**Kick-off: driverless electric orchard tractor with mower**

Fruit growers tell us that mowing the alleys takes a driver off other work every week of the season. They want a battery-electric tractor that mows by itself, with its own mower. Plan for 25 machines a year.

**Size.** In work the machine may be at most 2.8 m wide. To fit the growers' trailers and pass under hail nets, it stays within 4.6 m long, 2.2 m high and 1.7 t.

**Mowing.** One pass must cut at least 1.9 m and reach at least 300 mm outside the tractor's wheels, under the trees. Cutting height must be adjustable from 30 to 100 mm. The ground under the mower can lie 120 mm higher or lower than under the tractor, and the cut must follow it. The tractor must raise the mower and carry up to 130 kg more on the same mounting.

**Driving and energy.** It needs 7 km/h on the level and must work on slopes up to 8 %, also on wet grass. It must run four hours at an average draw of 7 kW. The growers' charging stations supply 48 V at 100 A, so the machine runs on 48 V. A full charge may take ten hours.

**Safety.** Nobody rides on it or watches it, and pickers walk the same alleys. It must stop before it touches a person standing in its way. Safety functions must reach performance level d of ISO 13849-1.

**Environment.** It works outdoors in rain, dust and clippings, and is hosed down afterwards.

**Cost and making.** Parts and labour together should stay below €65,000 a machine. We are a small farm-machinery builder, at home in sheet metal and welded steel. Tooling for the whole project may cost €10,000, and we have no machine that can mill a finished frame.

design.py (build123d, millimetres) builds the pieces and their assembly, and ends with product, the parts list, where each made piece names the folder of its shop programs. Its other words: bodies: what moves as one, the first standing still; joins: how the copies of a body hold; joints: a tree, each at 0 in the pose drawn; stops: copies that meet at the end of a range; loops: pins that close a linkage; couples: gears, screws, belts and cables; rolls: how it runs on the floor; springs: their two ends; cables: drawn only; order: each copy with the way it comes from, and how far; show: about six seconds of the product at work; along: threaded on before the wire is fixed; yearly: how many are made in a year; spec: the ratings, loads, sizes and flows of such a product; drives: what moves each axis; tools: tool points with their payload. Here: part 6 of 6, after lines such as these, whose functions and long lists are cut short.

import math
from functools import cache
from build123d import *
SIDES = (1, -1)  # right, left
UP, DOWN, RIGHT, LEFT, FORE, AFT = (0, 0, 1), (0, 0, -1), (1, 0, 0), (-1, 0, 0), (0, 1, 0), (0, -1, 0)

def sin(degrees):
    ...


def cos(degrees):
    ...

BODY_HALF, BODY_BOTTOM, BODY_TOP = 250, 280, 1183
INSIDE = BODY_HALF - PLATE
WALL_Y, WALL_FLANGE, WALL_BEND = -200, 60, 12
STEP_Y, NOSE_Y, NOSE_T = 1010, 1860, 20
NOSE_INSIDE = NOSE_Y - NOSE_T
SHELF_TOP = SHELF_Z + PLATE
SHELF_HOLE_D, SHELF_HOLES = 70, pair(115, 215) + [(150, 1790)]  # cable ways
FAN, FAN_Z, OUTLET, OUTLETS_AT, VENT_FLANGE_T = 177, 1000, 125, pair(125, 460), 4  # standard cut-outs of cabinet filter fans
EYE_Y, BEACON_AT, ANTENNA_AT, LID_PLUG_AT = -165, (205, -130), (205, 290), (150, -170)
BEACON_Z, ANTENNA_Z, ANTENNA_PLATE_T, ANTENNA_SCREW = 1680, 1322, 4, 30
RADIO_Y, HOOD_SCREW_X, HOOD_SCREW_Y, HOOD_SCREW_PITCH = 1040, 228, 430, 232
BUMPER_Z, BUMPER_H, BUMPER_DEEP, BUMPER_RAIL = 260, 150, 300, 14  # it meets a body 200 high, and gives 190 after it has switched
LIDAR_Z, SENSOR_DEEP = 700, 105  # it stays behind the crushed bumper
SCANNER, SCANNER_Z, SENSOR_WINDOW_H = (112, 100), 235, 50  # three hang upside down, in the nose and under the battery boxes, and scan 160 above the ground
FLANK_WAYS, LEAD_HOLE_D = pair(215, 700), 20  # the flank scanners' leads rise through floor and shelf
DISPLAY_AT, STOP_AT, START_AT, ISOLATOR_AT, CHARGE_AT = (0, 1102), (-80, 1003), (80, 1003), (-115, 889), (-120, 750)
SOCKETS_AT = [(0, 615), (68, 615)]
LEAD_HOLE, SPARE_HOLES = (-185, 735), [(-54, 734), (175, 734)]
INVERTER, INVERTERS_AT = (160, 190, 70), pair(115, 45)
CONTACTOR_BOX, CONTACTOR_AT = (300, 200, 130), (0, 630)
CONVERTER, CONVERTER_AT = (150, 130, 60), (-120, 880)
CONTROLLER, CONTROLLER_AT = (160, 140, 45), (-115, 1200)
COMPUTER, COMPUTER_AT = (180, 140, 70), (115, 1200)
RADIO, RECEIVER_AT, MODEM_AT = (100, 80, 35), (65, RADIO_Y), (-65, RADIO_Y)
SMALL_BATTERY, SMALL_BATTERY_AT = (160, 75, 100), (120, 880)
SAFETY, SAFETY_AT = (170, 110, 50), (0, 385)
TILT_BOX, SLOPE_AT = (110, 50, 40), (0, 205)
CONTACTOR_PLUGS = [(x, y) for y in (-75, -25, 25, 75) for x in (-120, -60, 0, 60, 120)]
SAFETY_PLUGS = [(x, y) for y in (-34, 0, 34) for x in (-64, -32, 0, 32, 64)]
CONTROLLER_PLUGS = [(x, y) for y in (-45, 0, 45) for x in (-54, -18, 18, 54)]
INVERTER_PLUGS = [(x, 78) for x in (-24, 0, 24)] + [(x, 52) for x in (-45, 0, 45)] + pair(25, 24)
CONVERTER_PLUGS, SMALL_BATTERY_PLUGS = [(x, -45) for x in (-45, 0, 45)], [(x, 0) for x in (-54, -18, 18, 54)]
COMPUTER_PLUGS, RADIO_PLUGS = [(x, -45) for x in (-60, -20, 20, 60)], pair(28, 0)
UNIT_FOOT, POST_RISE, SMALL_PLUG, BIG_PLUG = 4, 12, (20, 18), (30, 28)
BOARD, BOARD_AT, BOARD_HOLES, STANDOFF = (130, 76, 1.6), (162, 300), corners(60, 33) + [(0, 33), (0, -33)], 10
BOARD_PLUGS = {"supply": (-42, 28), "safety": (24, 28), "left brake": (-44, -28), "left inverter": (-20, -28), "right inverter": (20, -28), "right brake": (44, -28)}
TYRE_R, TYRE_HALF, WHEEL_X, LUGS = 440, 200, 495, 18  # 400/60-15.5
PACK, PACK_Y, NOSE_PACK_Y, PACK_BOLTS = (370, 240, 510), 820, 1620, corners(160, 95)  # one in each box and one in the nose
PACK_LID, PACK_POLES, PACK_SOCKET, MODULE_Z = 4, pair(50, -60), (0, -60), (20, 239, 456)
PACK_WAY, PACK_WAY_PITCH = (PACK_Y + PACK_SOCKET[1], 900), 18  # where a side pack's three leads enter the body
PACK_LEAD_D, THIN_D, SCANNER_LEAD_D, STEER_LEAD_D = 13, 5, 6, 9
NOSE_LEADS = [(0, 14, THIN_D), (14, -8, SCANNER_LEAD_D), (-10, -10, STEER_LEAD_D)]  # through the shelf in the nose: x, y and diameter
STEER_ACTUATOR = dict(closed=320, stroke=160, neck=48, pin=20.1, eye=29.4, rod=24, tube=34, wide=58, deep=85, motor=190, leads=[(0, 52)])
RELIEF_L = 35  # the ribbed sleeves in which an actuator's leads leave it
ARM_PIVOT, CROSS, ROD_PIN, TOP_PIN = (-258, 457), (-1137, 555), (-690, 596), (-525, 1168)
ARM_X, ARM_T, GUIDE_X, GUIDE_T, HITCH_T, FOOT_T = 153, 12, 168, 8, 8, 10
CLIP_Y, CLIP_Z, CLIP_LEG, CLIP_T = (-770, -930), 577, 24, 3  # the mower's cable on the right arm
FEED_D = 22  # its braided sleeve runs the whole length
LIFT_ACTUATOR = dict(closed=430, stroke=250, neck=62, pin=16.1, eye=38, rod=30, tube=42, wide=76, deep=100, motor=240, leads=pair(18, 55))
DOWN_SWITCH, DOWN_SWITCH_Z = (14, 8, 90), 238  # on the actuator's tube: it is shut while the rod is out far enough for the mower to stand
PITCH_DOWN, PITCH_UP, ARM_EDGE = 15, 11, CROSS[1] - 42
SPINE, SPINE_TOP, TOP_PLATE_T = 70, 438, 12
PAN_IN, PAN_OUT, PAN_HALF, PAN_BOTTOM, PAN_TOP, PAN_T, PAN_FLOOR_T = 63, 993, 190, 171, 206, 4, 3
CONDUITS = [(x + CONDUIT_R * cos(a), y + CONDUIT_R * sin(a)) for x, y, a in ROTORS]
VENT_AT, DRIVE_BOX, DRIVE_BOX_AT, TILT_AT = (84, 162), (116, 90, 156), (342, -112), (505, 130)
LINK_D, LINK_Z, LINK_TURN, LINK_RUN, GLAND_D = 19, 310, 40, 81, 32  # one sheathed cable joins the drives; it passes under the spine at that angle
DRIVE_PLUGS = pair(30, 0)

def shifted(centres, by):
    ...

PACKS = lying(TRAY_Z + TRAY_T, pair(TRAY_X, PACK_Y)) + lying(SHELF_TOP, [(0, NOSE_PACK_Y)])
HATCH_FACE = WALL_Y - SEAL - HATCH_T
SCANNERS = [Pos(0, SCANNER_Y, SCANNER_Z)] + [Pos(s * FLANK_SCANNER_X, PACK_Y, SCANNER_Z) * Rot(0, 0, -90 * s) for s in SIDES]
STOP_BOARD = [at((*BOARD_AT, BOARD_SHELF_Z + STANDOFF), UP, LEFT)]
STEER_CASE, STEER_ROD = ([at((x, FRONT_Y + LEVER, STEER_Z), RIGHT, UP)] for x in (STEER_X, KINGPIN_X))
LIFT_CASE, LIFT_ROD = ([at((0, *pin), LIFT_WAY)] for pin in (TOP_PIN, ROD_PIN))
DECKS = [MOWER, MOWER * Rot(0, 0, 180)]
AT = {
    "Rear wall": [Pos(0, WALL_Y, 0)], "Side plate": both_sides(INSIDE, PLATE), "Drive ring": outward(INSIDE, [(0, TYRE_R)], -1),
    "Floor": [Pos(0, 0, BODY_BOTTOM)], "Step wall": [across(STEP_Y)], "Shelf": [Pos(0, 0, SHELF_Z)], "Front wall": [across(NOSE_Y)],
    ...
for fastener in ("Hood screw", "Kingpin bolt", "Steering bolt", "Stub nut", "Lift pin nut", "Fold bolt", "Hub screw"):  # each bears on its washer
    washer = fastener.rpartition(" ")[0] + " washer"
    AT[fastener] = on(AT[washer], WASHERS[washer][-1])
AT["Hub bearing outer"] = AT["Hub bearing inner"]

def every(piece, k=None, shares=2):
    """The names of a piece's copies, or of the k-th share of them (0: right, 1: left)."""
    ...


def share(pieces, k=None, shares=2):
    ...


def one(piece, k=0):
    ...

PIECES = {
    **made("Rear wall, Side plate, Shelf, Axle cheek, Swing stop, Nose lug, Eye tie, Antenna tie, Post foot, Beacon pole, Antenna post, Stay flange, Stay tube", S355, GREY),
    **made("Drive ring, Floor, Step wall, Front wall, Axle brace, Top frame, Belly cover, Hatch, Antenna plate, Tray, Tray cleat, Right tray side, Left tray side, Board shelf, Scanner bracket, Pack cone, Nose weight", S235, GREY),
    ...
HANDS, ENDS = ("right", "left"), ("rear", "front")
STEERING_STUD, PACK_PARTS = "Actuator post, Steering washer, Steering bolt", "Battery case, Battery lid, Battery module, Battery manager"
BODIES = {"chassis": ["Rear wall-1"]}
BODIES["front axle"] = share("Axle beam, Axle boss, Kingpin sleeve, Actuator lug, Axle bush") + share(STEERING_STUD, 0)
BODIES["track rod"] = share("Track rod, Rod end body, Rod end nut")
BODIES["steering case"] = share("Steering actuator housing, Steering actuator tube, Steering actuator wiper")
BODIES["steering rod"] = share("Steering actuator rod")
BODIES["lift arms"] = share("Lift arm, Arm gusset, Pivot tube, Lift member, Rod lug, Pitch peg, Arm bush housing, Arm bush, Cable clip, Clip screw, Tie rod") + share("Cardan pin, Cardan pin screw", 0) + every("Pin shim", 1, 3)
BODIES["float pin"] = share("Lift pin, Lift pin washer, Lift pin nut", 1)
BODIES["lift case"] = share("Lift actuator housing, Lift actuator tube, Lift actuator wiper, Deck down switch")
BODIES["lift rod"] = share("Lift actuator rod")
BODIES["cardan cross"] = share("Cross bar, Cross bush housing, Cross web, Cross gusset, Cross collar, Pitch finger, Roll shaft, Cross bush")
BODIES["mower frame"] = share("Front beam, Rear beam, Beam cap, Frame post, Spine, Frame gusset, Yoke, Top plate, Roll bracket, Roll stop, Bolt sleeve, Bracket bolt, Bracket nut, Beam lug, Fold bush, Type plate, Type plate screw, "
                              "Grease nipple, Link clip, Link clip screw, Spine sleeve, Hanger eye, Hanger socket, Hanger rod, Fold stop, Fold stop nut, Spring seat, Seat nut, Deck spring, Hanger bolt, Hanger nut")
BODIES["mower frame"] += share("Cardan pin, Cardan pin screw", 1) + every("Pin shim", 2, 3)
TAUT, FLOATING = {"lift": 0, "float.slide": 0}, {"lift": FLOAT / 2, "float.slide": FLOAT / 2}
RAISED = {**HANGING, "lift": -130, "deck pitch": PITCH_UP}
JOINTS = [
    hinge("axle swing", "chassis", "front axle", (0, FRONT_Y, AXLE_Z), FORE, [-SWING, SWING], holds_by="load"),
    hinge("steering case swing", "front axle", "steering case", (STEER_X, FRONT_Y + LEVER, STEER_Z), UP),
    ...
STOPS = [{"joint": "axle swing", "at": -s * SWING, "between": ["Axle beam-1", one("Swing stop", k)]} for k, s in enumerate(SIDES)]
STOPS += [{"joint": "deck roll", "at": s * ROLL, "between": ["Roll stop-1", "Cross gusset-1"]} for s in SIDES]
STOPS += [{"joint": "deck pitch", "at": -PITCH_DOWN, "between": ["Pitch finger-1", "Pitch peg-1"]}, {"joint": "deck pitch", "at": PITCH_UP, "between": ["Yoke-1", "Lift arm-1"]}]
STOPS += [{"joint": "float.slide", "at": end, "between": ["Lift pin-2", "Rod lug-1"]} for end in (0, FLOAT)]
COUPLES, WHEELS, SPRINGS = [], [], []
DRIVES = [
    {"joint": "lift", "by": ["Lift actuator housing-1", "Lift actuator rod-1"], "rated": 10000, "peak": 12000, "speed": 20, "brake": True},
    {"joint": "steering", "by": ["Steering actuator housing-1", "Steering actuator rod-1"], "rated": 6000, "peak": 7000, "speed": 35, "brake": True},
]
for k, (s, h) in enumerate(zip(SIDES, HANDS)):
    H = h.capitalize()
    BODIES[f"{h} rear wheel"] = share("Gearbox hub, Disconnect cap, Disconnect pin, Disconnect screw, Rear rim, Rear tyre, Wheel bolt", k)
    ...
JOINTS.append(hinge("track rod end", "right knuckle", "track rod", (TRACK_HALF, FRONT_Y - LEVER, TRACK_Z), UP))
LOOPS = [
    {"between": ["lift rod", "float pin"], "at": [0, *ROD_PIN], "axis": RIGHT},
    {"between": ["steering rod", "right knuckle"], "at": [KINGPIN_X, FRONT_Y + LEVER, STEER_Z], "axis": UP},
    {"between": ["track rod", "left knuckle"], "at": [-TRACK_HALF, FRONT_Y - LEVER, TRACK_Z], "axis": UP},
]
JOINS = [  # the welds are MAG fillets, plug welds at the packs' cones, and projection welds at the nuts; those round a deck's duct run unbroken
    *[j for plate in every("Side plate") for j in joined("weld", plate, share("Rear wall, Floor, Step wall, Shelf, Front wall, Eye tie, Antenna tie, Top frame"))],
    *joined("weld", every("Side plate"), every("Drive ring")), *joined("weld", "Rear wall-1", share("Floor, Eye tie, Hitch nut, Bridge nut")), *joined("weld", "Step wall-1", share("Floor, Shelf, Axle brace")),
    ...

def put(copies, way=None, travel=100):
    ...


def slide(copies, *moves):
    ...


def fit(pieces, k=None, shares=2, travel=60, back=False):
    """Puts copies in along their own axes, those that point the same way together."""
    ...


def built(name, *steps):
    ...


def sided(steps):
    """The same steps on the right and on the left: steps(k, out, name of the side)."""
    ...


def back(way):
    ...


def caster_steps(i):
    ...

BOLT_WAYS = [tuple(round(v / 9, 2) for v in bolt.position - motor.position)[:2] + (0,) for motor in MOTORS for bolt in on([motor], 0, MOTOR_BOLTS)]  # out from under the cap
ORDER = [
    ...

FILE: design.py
    # front axle
    *built("front axle", put("Axle beam-1"), put("Axle boss-1", FORE), put("Kingpin sleeve-1", RIGHT), put("Kingpin sleeve-2", LEFT), put("Actuator lug-1", DOWN), put("Actuator post-1", DOWN), fit("Axle bush"),
           sided(lambda k, out, H: [built(f"{H} knuckle", put(one("Kingpin", k)), put(one("Stub axle", k), out), put(f"{H} lever-1", UP, 160), put("Actuator post-2", DOWN) * (k == 0), fit("Thrust ring", k, travel=160)), put(f"@{H} knuckle", DOWN, 200), fit("Kingpin washer, Kingpin bolt", k),
                                    built(f"{H} hub", put(one("Front hub", k)), put([one("Hub bearing inner", 2 * k), one("Hub bearing outer", 2 * k)], back(out)), put(one("Bearing spacer", k), out),
                                          put([one("Hub bearing inner", 2 * k + 1), one("Hub bearing outer", 2 * k + 1)], out)), put(f"@{H} hub", out, 130), fit("Stub washer, Stub nut", k)]),
           built("track rod", put("Track rod-1"), sided(lambda k, out, H: [built(f"{H} rod end", put(share("Rod end body, Rod end ball", k)), put(one("Rod end nut", k), back(out))), put(f"@{H} rod end", out)])),
           put(every("Rod end washer"), DOWN), put("@track rod", DOWN), fit("Rod end bolt"),
           put(share("Steering actuator housing, Steering actuator tube, Steering actuator wiper, Steering actuator rod"), DOWN, 150), fit("Steering washer, Steering bolt")),
    *put("@front axle", DOWN, 250), *put(every("Axle shim"), LEFT, 150), *built("axle pin", put("Axle pin-1"), put("Pin flag-1", AFT)), *slide("@axle pin", (0, -300, 0), (0, 0, -250)), *fit("Flag bolt"),
    # electrics
    *[step for copies in ("Safety controller-1", every("Unit screw")[20:22]) for step in slide(copies, (0, 0, 100), (0, 250, 0), (0, 0, 550))],
    *put(share("Inverter, Contactor box, Converter, Vehicle controller, Navigation computer, Small battery, Slope sensor"), UP, 650),
    *[step for piece in ("Standoff", "Stop board", "Board screw") for step in slide(every(piece), (0, 0, 40), (-BOARD_AT[0], -180, 0), (0, 0, 300))],
    *put(share("RTK receiver, Modem"), UP), *put(every("Unit screw")[:20] + every("Unit screw")[22:], UP, 650),
    *put(share("Display, Display glass"), AFT), *put(share("Emergency stop body, Emergency stop head"), AFT), *fit("Start button, Isolator, Charge socket, Grommet", travel=90),
    *slide(share("Display screw, Isolator screw, Button nut"), (0, 150, 0), (0, 0, 400)), *fit("Charge socket screw"), *put("Belly cover-1", DOWN), *fit("Belly screw"),
    # hitch
    *built("hitch",
           built("arms", put("Lift member-1"), put(every("Rod lug"), UP), put("Lift arm-1", RIGHT), put("Lift arm-2", LEFT), put(every("Arm gusset"), DOWN), put("Pivot tube-1", DOWN), fit("Pitch peg, Arm bush housing, Arm bush, Cable clip, Clip screw")), put("@arms"),
           built("cross", put("Cross gusset-1"), put("Roll shaft-1", DOWN), put("Cross collar-1", DOWN), built("bar", put("Cross bar-1"), fit("Cross bush housing"), put("Pitch finger-1", RIGHT), put("Pitch finger-2", LEFT)), put("@bar", UP), put("Cross web-1", UP), fit("Cross bush")),
           put("@cross", AFT, 260), put(every("Pin shim", 1, 3), AFT),
           built("tied pin", put("Cardan pin-1"), put("Tie rod-1", LEFT, 40)), put("@tied pin", RIGHT, 340), put("Cardan pin-2", LEFT, 60), fit("Cardan pin screw", 0),
           built("guides", put("Hoop-1"), put(every("Guide plate"), DOWN),
                 sided(lambda k, out, H: [built(f"{H} bracket", put(one("Hitch cheek", k)), put(one("Hitch foot", k), out)), put(f"@{H} bracket", out)]), fit("Guide bolt, Guide nut, Cheek bolt")),
           put("@guides", UP, 300), put(every("Pin shim", 0, 3), DOWN), fit("Pivot pin, Pivot pin screw")),
    *put("Hatch-1", AFT), *fit("Hatch screw, Hatch knob, Implement socket, Socket screw"), *put("@hitch", AFT, 150), *fit("Hitch bolt"),
    *built("bridge", put("Bridge tube-1"), put(every("Top lug"), AFT), put("Bridge side-1", RIGHT), put("Bridge side-2", LEFT), put("Bridge angle-1", RIGHT), put("Bridge angle-2", LEFT), fit("Angle bolt, Angle nut")),
    *put("@bridge", AFT, 600), *fit("Bridge bolt"),
    *put(share("Lift actuator housing, Lift actuator tube, Lift actuator wiper, Lift actuator rod, Deck down switch"), (0, -0.96, 0.28), 250), *fit("Lift pin, Lift pin washer, Lift pin nut", travel=90),
    # batteries, covers and wheels
    *fit("Stop washer"), *built("lid", put("Lid-1"), fit("Lid nut, Lid hatch gasket")), *put("@lid", UP, 120), *fit("Lid plug, Eye bolt, Lid hatch, Lid hatch screw"),
    *built("beacon", put("Post foot-1"), put("Beacon pole-1", UP), put(share("Beacon base, Beacon lens"), UP), fit("Beacon screw")), *put("@beacon", UP),
    *built("antenna", put("Post foot-2"), put("Antenna post-1", UP), put("Antenna plate-1", UP), put(share("Antenna, Antenna base"), UP), fit("Antenna screw")), *put("@antenna", UP), *fit("Post screw"),
    *put("Hood-1", UP), *fit("Hood washer, Hood screw"),
    *fit("Weight bolt", travel=120), *[step for name in every("Nose weight") for step in put(name, FORE)], *fit("Weight nut"),
    *sided(lambda k, out, H: [
        *[built(f"stay {i}", put(one("Stay tube", i)), put(one("Stay flange", i), back(out)), put(one("Stay cap", i), out)) + put(f"@stay {i}", out) for i in (2 * k, 2 * k + 1)], fit("Stay bolt", k),
        built(f"{H} mudguard", put(one("Mudguard", k)), fit("Clamp block", k)), put(f"@{H} mudguard", out, 500), fit("U bolt, U bolt nut", k),
        built(f"{H} tray", put(one("Tray", k)), put(every("Tray cleat", k), back(out)), put(f"{H} tray side-1", out), fit("Pack cone", k, 3), put(one("Scanner bracket", k + 1), DOWN), fit("Bonding screw", k)),
        put(f"@{H} tray", out, 450), fit("Tray bolt", k), put(share(PACK_PARTS, k, 3), UP, 950), fit("Battery bolt", k, 3), put(share("Safety scanner, Scanner window", k + 1, 3), out, 150), fit("Scanner screw", k + 1, 3),
        built(f"{H} cover", put(f"{H} box cover-1"), put(one("Box rear", k), AFT), put(one("Box heel", k), back(out)), put(one("Box front", k), FORE), put(one("Box tab", k), FORE),
              put(share("Box seal, Box rear seal", k), back(out)), fit("Name plate, Name plate screw", k)), slide(f"@{H} cover", (out[0] * 8, 0, 30), (0, 0, 620)), fit("Box screw, Box nut, Box tab screw", k),
        put(share("Rear rim, Rear tyre", k), out, 450), fit("Wheel bolt", k, travel=200), put(share("Front rim, Front tyre", k), out, 200), fit("Front wheel bolt", k, travel=120),
        slide(one("Side cover", k), (0, 0, -24), (out[0] * 5, 0, 0), (0, 0, 100), (out[0] * 600, 0, 0)), fit("Lid screw, Side cover screw", k)]),
    # mower
    *built("mower", put("Spine-1"), put("Spine sleeve-1", RIGHT), fit("Bolt sleeve", travel=100), put("Frame post-1", FORE), put("Frame post-2", AFT), put(share("Front beam, Rear beam"), DOWN), put(["Yoke-1", "Frame gusset-1"], FORE), put("Frame gusset-2", AFT),
           built("roll plate", put("Top plate-1"), put(share("Roll bracket, Roll stop"), UP)), put("@roll plate", UP), fit("Bracket bolt, Bracket nut", travel=120),
           fit("Beam cap"), put(every("Beam lug"), DOWN), fit("Fold bush, Grease nipple, Link clip, Link clip screw"), put("Type plate-1", AFT), fit("Type plate screw"),
           sided(lambda k, out, H: [built(f"{H} hanger", put(one("Hanger eye", k)), put(one("Hanger socket", k), DOWN)), put(f"@{H} hanger", out)]), fit("Hanger bolt, Hanger nut", travel=150),
           sided(lambda k, out, H: [
               built(f"{H} deck", put(one("Deck pan", k)), fit("End guard nut, Deck unit nut", k, travel=12), put(share("Spindle tube, Deck post, Pan corner", k), DOWN), put(one("Deck floor", k), DOWN), put(f"{H} apron-1", DOWN),
                     put(share("Tab cheek, Saddle, Roller arm", k), UP), put(one("Pocket wall", k), DOWN), put(one("Hanger tab", k), UP), fit("Deck lug", k), put(every("Flap lug", k), AFT),
                     built(f"{H} tube", put(f"{H} caster tube-1"), put(every("Caster sleeve", k), UP, 120)), put(f"@{H} tube", UP), fit("Caster bush, Conduit, Duct vent, Drive seal, Rotor drive, Link gland, Tilt sensor, Deck unit screw", k),
                     *[put(share("Rotor motor housing, Rotor motor cap, Rotor motor stator, Rotor motor bearing, Rotor motor shaft", i, 6), UP, 400) for i in range(3 * k, 3 * k + 3)],
                     *[slide(name, (0, 0, 100), way, (0, 0, 400)) for name, way in zip(every("Rotor motor bolt", k), BOLT_WAYS[12 * k:])],
                     fit("Deck plug", k), put(f"{H} mat-1", DOWN), put(every("Mat strip", k), DOWN), fit("Mat bolt", k),
                     built(f"{H} flap", put(one("Flap bar", k)), put(every("Flap arm", k), UP)), put(f"@{H} flap", AFT, 260), fit("Flap bolt, Flap nut", k), put(f"{H} end guard-1", out), fit("End guard bolt", k),
                     put(one("Curtain", k), DOWN), fit("Edge spacer", k), put(one("Edge strip", 2 * k), DOWN), slide(one("Edge strip", 2 * k + 1), (0, 8, 0), (0, 0, -120)), fit("Edge screw", k),
                     put(share("Roller, Roller sleeve", k), DOWN, 120), fit("Roller bolt, Roller nut", k, travel=100), put(every("Blade hub", k), DOWN), fit("Hub washer, Hub screw", k, travel=90)),
               put(f"@{H} deck", DOWN, 420), fit("Pivot sleeve, Fold shim, Fold washer, Fold bolt", k),
               *[put(name, DOWN, 240) for name in share("Hanger rod, Fold stop, Fold stop nut, Deck spring, Spring seat, Seat nut", k)], caster_steps(2 * k), caster_steps(2 * k + 1)]),
           put(every("Blade"), DOWN), fit("Blade bolt")),
    *slide("@mower", (0, 0, -110), (0, -1000, 0)), *put(every("Pin shim", 2, 3), UP), *fit("Cardan pin, Cardan pin screw", 1), *fit("Implement plug"),  # the raised arms come down on the mower
]


def cable(d, finish, *route):
    """A cable along corners, each rounded to a radius of 3.2 diameters. A body's name carries the corners that follow it."""
    body, marks = "chassis", []
    for item in route:
        if isinstance(item, str):
            body = item
        else:
            marks.append((body, Vector(item)))
    runs = [(b - a).normalized() for (_, a), (_, b) in zip(marks, marks[1:])]
    through, r = [(*marks[0], runs[0])], 3.2 * d
    for (body, corner), a, b in zip(marks[1:], runs, runs[1:]):
        half = math.radians(a.get_angle(b)) / 2
        crown = corner + (b - a).normalized() * (r / math.cos(half) - r)
        through += [(body, corner - a * r * math.tan(half), a), (body, crown, (a + b).normalized()), (body, corner + b * r * math.tan(half), b)]
    through.append((*marks[-1], runs[-1]))
    return {"d": d, "finish": finish, "through": [[body, [round(v, 2) for v in point], [round(v, 4) for v in way]] for body, point, way in through]}


def tops(centre, plugs, z):
    return [(x, y, z) for x, y in shifted(plugs, centre)]


def sockets(centre, size, plugs, foot=SHELF_TOP):
    return tops(centre, plugs, foot + size[2] + POST_RISE)


def rise(point, z):
    return [point, (*point[:2], z)]


def over(a, b, z):
    """Up from one socket, across at height z and down to the other."""
    return rise(a, z) + rise(b, z)[::-1]


def to_wall(a, centre, deep, run=90):
    """Up from a socket and aft to a fitting that reaches so deep through the rear wall."""
    x, z = centre
    return [*rise(a, z), (x, WALL_Y + deep + run, z), (x, WALL_Y + deep, z)]


def to_radio(a, b):
    """Up from a socket, round the front edge of the radios' web, and down to a socket on it."""
    return [*rise(a, 1120), (b[0], RADIO_Y + 100, 1120), (b[0], RADIO_Y + 100, 1265), *rise(b, 1265)[::-1]]


def inside(place, *points):
    return [tuple((place * Pos(point)).position) for point in points]


def to_nose(a, lead, z):
    """Up from a socket, past the nose pack, and down through that hole of the shelf's seal."""
    x, y = shifted([lead[:2]], SHELF_HOLES[2])[0]
    return [*rise(a, z), (BESIDE_PACK, 1400, z), (BESIDE_PACK, y, z), (x, y, z)], (x, y)


def named(names, points):
    return dict(zip(names.split(", "), points))


POWER, LEAD = "#e07820 plastic", "black rubber"
BOX = named("isolator 1, isolator 2, mower, right 1, right 2, left 1, left 2, charge, safety, controller, left pack 1, converter, nose pack 3, nose pack 2, right pack 1, "
            "left pack 2, left pack 3, nose pack 1, right pack 3, right pack 2", sockets(CONTACTOR_AT, CONTACTOR_BOX, CONTACTOR_PLUGS))
SAFE = named("stop, lift, service, start, board, left encoder, radio, slope, controller, right encoder, left scanner, contactors, bumper, scanner, right scanner", sockets(SAFETY_AT, SAFETY, SAFETY_PLUGS))
CONTROL = sockets(CONTROLLER_AT, CONTROLLER, CONTROLLER_PLUGS)
NAVIGATE = sockets(COMPUTER_AT, COMPUTER, COMPUTER_PLUGS)
CONVERT = sockets(CONVERTER_AT, CONVERTER, CONVERTER_PLUGS)
BUFFER = sockets(SMALL_BATTERY_AT, SMALL_BATTERY, SMALL_BATTERY_PLUGS)
RECEIVE, TRANSMIT = (sockets(centre, RADIO, RADIO_PLUGS, BODY_TOP) for centre in (RECEIVER_AT, MODEM_AT))
INVERT = [sockets(centre, INVERTER, INVERTER_PLUGS) for centre in INVERTERS_AT]
RELAY = dict(zip(BOARD_PLUGS, inside(STOP_BOARD[0], *tops((0, 0), BOARD_PLUGS.values(), BOARD[2]))))
TILT_WAYS = [[*rise(sockets(DRIVE_BOX_AT, DRIVE_BOX, DRIVE_PLUGS, PAN_TOP)[0], 410), (400, 20, 400)],
             [(DRIVE_BOX_AT[0] + 40, DRIVE_BOX_AT[1] + DRIVE_BOX[1] / 2, PAN_TOP + 20), (DRIVE_BOX_AT[0] + 40, 20, PAN_TOP + 20)]]
PACK_LEADS = ((PACK_LEAD_D, POWER), (PACK_LEAD_D, POWER), (THIN_D, LEAD))
PACK_ENDS = [(*end, PACK[2] + POST_RISE) for end in (*PACK_POLES, PACK_SOCKET)]
BESIDE_PACK, DUCT_Z = (PACK[0] / 2 + INSIDE) / 2, PAN_BOTTOM + PAN_FLOOR_T
(TO_BUMPER, BUMPER_DROP), (TO_SCANNER, SCANNER_DROP), (TO_STEERING, STEER_DROP) = map(to_nose, (SAFE["bumper"], SAFE["scanner"], CONTROL[10]), NOSE_LEADS, (1000, 985, 860))
STEER_LEAD = (*STEER_ACTUATOR["leads"][0], STEER_ACTUATOR["motor"] + RELIEF_L)

# 48 V rail: three packs (51.2 V, 690 Ah in all, 250 A and a fuse each) feed the contactor box on 50 mm2 cores; the isolator lies in its plus lead (120 mm2).
#   Fused outlets: each inverter (70 mm2, 250 A), implement socket (175 A), converter (25 A; ahead of the contactors, behind the isolator)
#   and charging socket (100 A; ahead of both). Each inverter feeds its traction motor on three 25 mm2 cores and reads its encoder on a screened lead.
#   The mower's cable (2 x 35 mm2 for 125 deg C, good for 200 A, with CAN and two enable lines) feeds the right rotor drive. One sheathed link (2 x 16 mm2
#   and the same signal cores, with its own 100 A fuse in that drive) feeds the left one. The six rotors draw 156 A as rated and 240 A for half a minute. Each drive feeds three
#   motors on hybrid leads that carry the Hall and encoder lines too, and reads its deck's tilt sensor.
# 24 V rail: converter (40 A) and buffer battery, on 6 mm2. The isolator's second pole lies in that battery's lead, so the isolator turns all off.
#   The converter feeds the fan. The controller's bridges (30 A) feed the lift and steering actuators, and it reads the steering's encoder; its leads carry
#   24 V and CAN to inverters, contactor box, display, beacon, implement signal socket and computer. The computer feeds and reads lidar,
#   receiver (with its antenna) and modem. The packs report on CAN to the contactor box.
# Stop circuit, 24 V, 7.5 A: stop button, bumper, the three scanners, radio stop and the controller's watchdog each end on two tested channels of the
#   safety controller, which starts only when the start button is pressed and let go, and the relays' and contactors' mirror contacts are shut.
#   A stop at once drops the stop board's two force-guided relays, which takes the inverters' torque and sets both brakes within 0.05 s, blocks the
#   controller's bridges, and opens the mower's enable lines. The rotor drives then brake the blades to rest in 0.7 s, and the contactors open
#   after 1.5 s. A rotor drive that loses its supply shorts its motors. With the relays in, a brake lifts only when its own inverter holds the wheel.
# Safe limits: the safety controller itself reads the second output of each wheel's encoder, the slope sensor, and the lift's signal lead, whose
#   position it passes on. It stops the machine when a limit is broken. Only the rear wheels brake; the ways are for wet grass (grip 0.3) and 0.16 s of delay.
#     up to 3 % downhill:   2.3 m/s; it stops in 2.3 m on the level and in 2.8 m at 3 %, or in 3.2 m with the nose weights on and 130 kg more behind
#     up to 10 % downhill:  1 m/s; it stops in 1.4 m, or in 2.3 m with that load. On a steeper way down, or at 15 degrees across, it stops and stays.
#     at a headland:        0.6 m/s; it stops in 0.6 m at 10 %, or in 0.9 m with that load. Only at this speed is the field ahead shortened, to 1 m before the bumper.
#     in reverse:           0.6 m/s, with the blades' enable lines open, while a key of the radio is held
#   The enable lines close only while the deck down switch is shut, so the blades are braked as the mower begins to rise.
# Fields, 160 above the ground and never narrowed: the nose's is 2.7 m wide, the mower's width and more, and reaches 3.3 m before the bumper.
#   Those of the flanks run on from it to the mower's ends, round the wheels, and widen on the inside of a turn by the wheels' speeds.
#   The scanners pass over single stalks; growth that stands thick in that plane stops the machine. The bumper is a second line only.
# A dead machine is towed by its nose lug on a bar, once both disconnect caps are turned over and the steering actuator is off its stud. Nothing aboard is over 60 V.
CABLES = [
    *[cable(19, POWER, *to_wall(BOX[f"isolator {i}"], (ISOLATOR_AT[0] + dx, ISOLATOR_AT[1] - 6), 60)) for i, dx in ((1, -14), (2, 14))],
    cable(12, LEAD, *rise(BUFFER[3], 950), (ISOLATOR_AT[0], 200, 950), *to_wall(BUFFER[3], (ISOLATOR_AT[0], ISOLATOR_AT[1] + 17), 60)[2:]),
    cable(FEED_D, POWER, *rise(BOX["mower"], 915), (0, -108, 915), (0, -108, SOCKETS_AT[0][1]), (0, HATCH_FACE + 20, SOCKETS_AT[0][1])),
    cable(18, POWER, *rise(BOX["charge"], 975), (-45, 120, 975), (CHARGE_AT[0], -20, CHARGE_AT[1] + 30), (CHARGE_AT[0], -90, CHARGE_AT[1]), (CHARGE_AT[0], WALL_Y + 50, CHARGE_AT[1])),
    cable(10, POWER, *over(BOX["converter"], CONVERT[1], 830)), cable(12, LEAD, *over(CONVERT[2], BUFFER[0], 810)),
    cable(5, LEAD, *rise(CONVERT[0], FAN_Z), (-BESIDE_PACK, 1400, FAN_Z), (-BESIDE_PACK, NOSE_INSIDE - 40, FAN_Z), (-FAN / 2 + 0.5, NOSE_INSIDE - 40, FAN_Z)),
    cable(12, LEAD, *over(BUFFER[1], CONTROL[7], 805)), cable(6, LEAD, *over(BUFFER[2], RELAY["supply"], 1010)), cable(5, LEAD, *over(CONTROL[3], BOX["controller"], 850)),
    cable(7, LEAD, *over(SAFE["board"], RELAY["safety"], 1020)), cable(7, LEAD, *over(SAFE["contactors"], BOX["safety"], 825)), cable(6, LEAD, *over(SAFE["controller"], CONTROL[8], 1045)),
    cable(6, LEAD, *to_wall(SAFE["stop"], STOP_AT, 47)), cable(6, LEAD, *to_wall(SAFE["start"], START_AT, 35)), cable(5, LEAD, *to_radio(SAFE["radio"], TRANSMIT[1])),
    cable(THIN_D, LEAD, *TO_BUMPER, (*BUMPER_DROP, BUMPER_Z), (BUMPER_DROP[0], NOSE_Y, BUMPER_Z)),
    cable(SCANNER_LEAD_D, LEAD, *TO_SCANNER, (*SCANNER_DROP, 540), (0, SCANNER_DROP[1], 500), *inside(SCANNERS[0], (0, -45, 105), (0, -45, 0), (0, 0, 0))),
    cable(THIN_D, LEAD, *over(SAFE["slope"], sockets(SLOPE_AT, TILT_BOX, [(0, 0)])[0], 750)),
    cable(4, LEAD, "lift case", *inside(AT["Deck down switch"][0], (0, 0, 0), (0, 0, 75 - DOWN_SWITCH_Z))),
    cable(6, LEAD, *to_wall(CONTROL[2], DISPLAY_AT, 35)), cable(5, LEAD, *rise(CONTROL[9], 1060), (*BEACON_AT, 1060), (*BEACON_AT, BEACON_Z + 35)),
    cable(7, LEAD, *rise(CONTROL[6], 1030), (SOCKETS_AT[1][0], -125, 1030), (SOCKETS_AT[1][0], -125, SOCKETS_AT[1][1]), (SOCKETS_AT[1][0], HATCH_FACE + 20, SOCKETS_AT[1][1])),
    cable(7, LEAD, *over(CONTROL[11], NAVIGATE[0], 765)),
    cable(6, LEAD, *rise(NAVIGATE[3], 800), (BESIDE_PACK, 1400, 800), (BESIDE_PACK, 1760, 800), (0, 1760, LIDAR_Z), (0, NOSE_Y, LIDAR_Z)),
    cable(5, LEAD, *to_radio(NAVIGATE[1], TRANSMIT[0])), cable(5, LEAD, *to_radio(NAVIGATE[2], RECEIVE[1])),
    cable(5, LEAD, *rise(RECEIVE[0], 1260), (RECEIVE[0][0], RADIO_Y - 110, 1260), (RECEIVE[0][0], RADIO_Y - 110, 1110), (*ANTENNA_AT, 1110), (*ANTENNA_AT, ANTENNA_Z + ANTENNA_PLATE_T)),
    cable(STEER_LEAD_D, LEAD, *TO_STEERING, (*STEER_DROP, 580), (30, 1730, 420),
          "steering case", *inside(STEER_CASE[0], (62, -45, 200), (64, 40, STEER_LEAD[2] + 32), (*STEER_LEAD[:2], STEER_LEAD[2] + 32), STEER_LEAD)),
    cable(FEED_D, LEAD, (0, HATCH_FACE - 99, SOCKETS_AT[0][1]), (0, -375, SOCKETS_AT[0][1]), (110, -480, 530), "lift arms", *[(ARM_X - CLIP_T - FEED_D / 2, y, CLIP_Z) for y in (-590, -975)], (92, -1075, 600), (92, -1215, 600),
          "right deck", *inside(DECKS[0], *rise(sockets(DRIVE_BOX_AT, DRIVE_BOX, DRIVE_PLUGS, PAN_TOP)[1], 430)[::-1])),
]
for i, ((d, finish), end) in enumerate(zip(PACK_LEADS, inside(PACKS[2], *PACK_ENDS)), 1):
    CABLES.append(cable(d, finish, *rise(end, 1235), (end[0], 1430, 1235), (end[0], 1340, 1095), *rise(BOX[f"nose pack {i}"], 1095)[::-1]))
for k, (s, h) in enumerate(zip(SIDES, HANDS)):
    (hole_x, hole_y), lead_x = SHELF_HOLES[k], LEAD_HOLE[0] + (3.2, -4.2)[k]
    for i, ((d, finish), end, level) in enumerate(zip(PACK_LEADS, inside(PACKS[k], *PACK_ENDS), (s, -s, 0)), 1):
        z = PACK_WAY[1] + level * PACK_WAY_PITCH
        CABLES.append(cable(d, finish, *rise(end, z), (s * 205, PACK_WAY[0], z), *rise(BOX[f"{h} pack {i}"], z)[::-1]))
    CABLES += [cable(15, POWER, *over(BOX[f"{h} {i}"], plug, 855 - 15 * k)) for i, plug in enumerate(INVERT[k][:5:-1], 1)]
    CABLES += [cable(10, POWER, *rise(plug, 770), (hole_x + 18 * i, hole_y, 770), (hole_x + 18 * i, hole_y, 540), (s * 145 + 18 * i, hole_y - 30, TYRE_R), (s * 145 + 18 * i, 103, TYRE_R))
               for i, plug in enumerate(INVERT[k][:3], -1)]
    CABLES += [
        cable(5, LEAD, *rise(INVERT[k][4], 800), (hole_x, hole_y - 20, 800), (hole_x, hole_y - 20, 570), (s * 35, 90, TYRE_R), (s * 35, 29, TYRE_R)),
        cable(5, LEAD, *rise(RELAY[f"{h} brake"], 1000 + 45 * k), (hole_x, hole_y + 20, 1000 + 45 * k), (hole_x, hole_y + 20, 540), (s * 70, 130, TYRE_R), (s * 70, 64, TYRE_R)),
        cable(5, LEAD, *over(CONTROL[5 - k], INVERT[k][3], 965)), cable(5, LEAD, *over(RELAY[f"{h} inverter"], INVERT[k][5], 1033)),
        cable(5, LEAD, *rise(SAFE[f"{h} encoder"], 745), (hole_x - s * 15, hole_y - 17, 745), (hole_x - s * 15, hole_y - 17, 600), (s * 35, 0, 560), (s * 35, 0, TYRE_R + 29)),
        cable(SCANNER_LEAD_D, LEAD, *over(SAFE[f"{h} scanner"], (*FLANK_WAYS[k], SCANNER_Z), 812), *inside(SCANNERS[k + 1], (0, -70, 0), (0, 0, 0))),
        cable(7 + s, LEAD, *rise((CONTROL[1], SAFE["lift"])[k], 870 + 10 * k), (lead_x, 300, 870 + 10 * k), (lead_x, -120, 810), (lead_x, -120, LEAD_HOLE[1]),
              (lead_x, -270, LEAD_HOLE[1]), (-130 + 5 * s, -420, 720), "lift case", *inside(LIFT_CASE[0], (-50 + 8 * s, 50, 410), *rise((*LIFT_ACTUATOR["leads"][k], LIFT_ACTUATOR["motor"] + RELIEF_L), 305)[::-1])),
        cable(10, LEAD, f"{h} deck", *inside(DECKS[k], *TILT_WAYS[k], (405, TILT_AT[1], PAN_TOP + 20), (TILT_AT[0] - TILT_BOX[0] / 2, TILT_AT[1], PAN_TOP + 20))),
    ]
    for (x, y), (u, v), by in zip(CONDUITS, ((-4, 4), (4, 0), (0, -10)), ([], [(400, 40)], [(430, 12), (680, 12)])):
        entry, low = (DRIVE_BOX_AT[0] + 2 * u, DRIVE_BOX_AT[1] + v), DUCT_Z + 4.7
        CABLES.append(cable(9, LEAD, f"{h} deck", *inside(DECKS[k], *rise((*entry, PAN_TOP + 20), low), *[(*p, low) for p in by], *rise((x, y, PAN_TOP + 90), low)[::-1])))
LINK_END = [(x, DRIVE_BOX_AT[1], LINK_Z) for x in (DRIVE_BOX_AT[0] - DRIVE_BOX[0] / 2 + 12, 205)]
LINK_KNEE = (LINK_RUN * cos(LINK_TURN), LINK_RUN * sin(LINK_TURN), SPINE_TOP - SPINE - CLIP_T - LINK_D / 2)
CABLES.append(cable(LINK_D, LEAD, "right deck", *inside(DECKS[0], *LINK_END), "mower frame", *[inside(deck, LINK_KNEE)[0] for deck in DECKS], "left deck", *inside(DECKS[1], *LINK_END[::-1])))

product = {
    "name": "Autonomous electric orchard tractor with six-rotor mower",
    "yearly": 25,
    "pieces": PIECES,
    "bodies": BODIES,
    "joins": JOINS,
    "joints": JOINTS,
    "stops": STOPS,
    "loops": LOOPS,
    "couples": COUPLES,
    "springs": SPRINGS,
    "drives": DRIVES,
    "rolls": {"along": FORE, "wheels": WHEELS},
    "tools": [{"on": "Cross bar-1", "at": [0, *CROSS], "payload_kg": 130}],  # on top of the mower's 303 kg, with the nose weights on
    "cables": CABLES,
    "order": ORDER,
    "show": [
        {"move": FLOATING, "seconds": 0.4},
        {"move": {"roll": 700, **{f"blade {i + 1}": -1440 for i in range(6)}}, "seconds": 2, "steady": True},
        {"move": TAUT, "seconds": 0.4},
        {"move": RAISED, "seconds": 1.2},
        {"move": {"steering": 70, "deck pitch": 7.5, "deck roll": 5}, "seconds": 0.8},
        {"move": {"steering": -60, "deck pitch": PITCH_UP, "deck roll": 0}, "seconds": 1},
        {"move": {"steering": 0}, "seconds": 0.5},
        {"move": dict.fromkeys(RAISED, 0), "seconds": 1.2},
    ],
    "spec": {"grams": 1570000, "volts": 48, "watts": 7000, "run_hours": 4, "use": "vehicle, outdoor"},  # the mass is the sum of the pieces: 1.19 t for the tractor, 0.3 t for the mower and 0.08 t for the nose weights
}
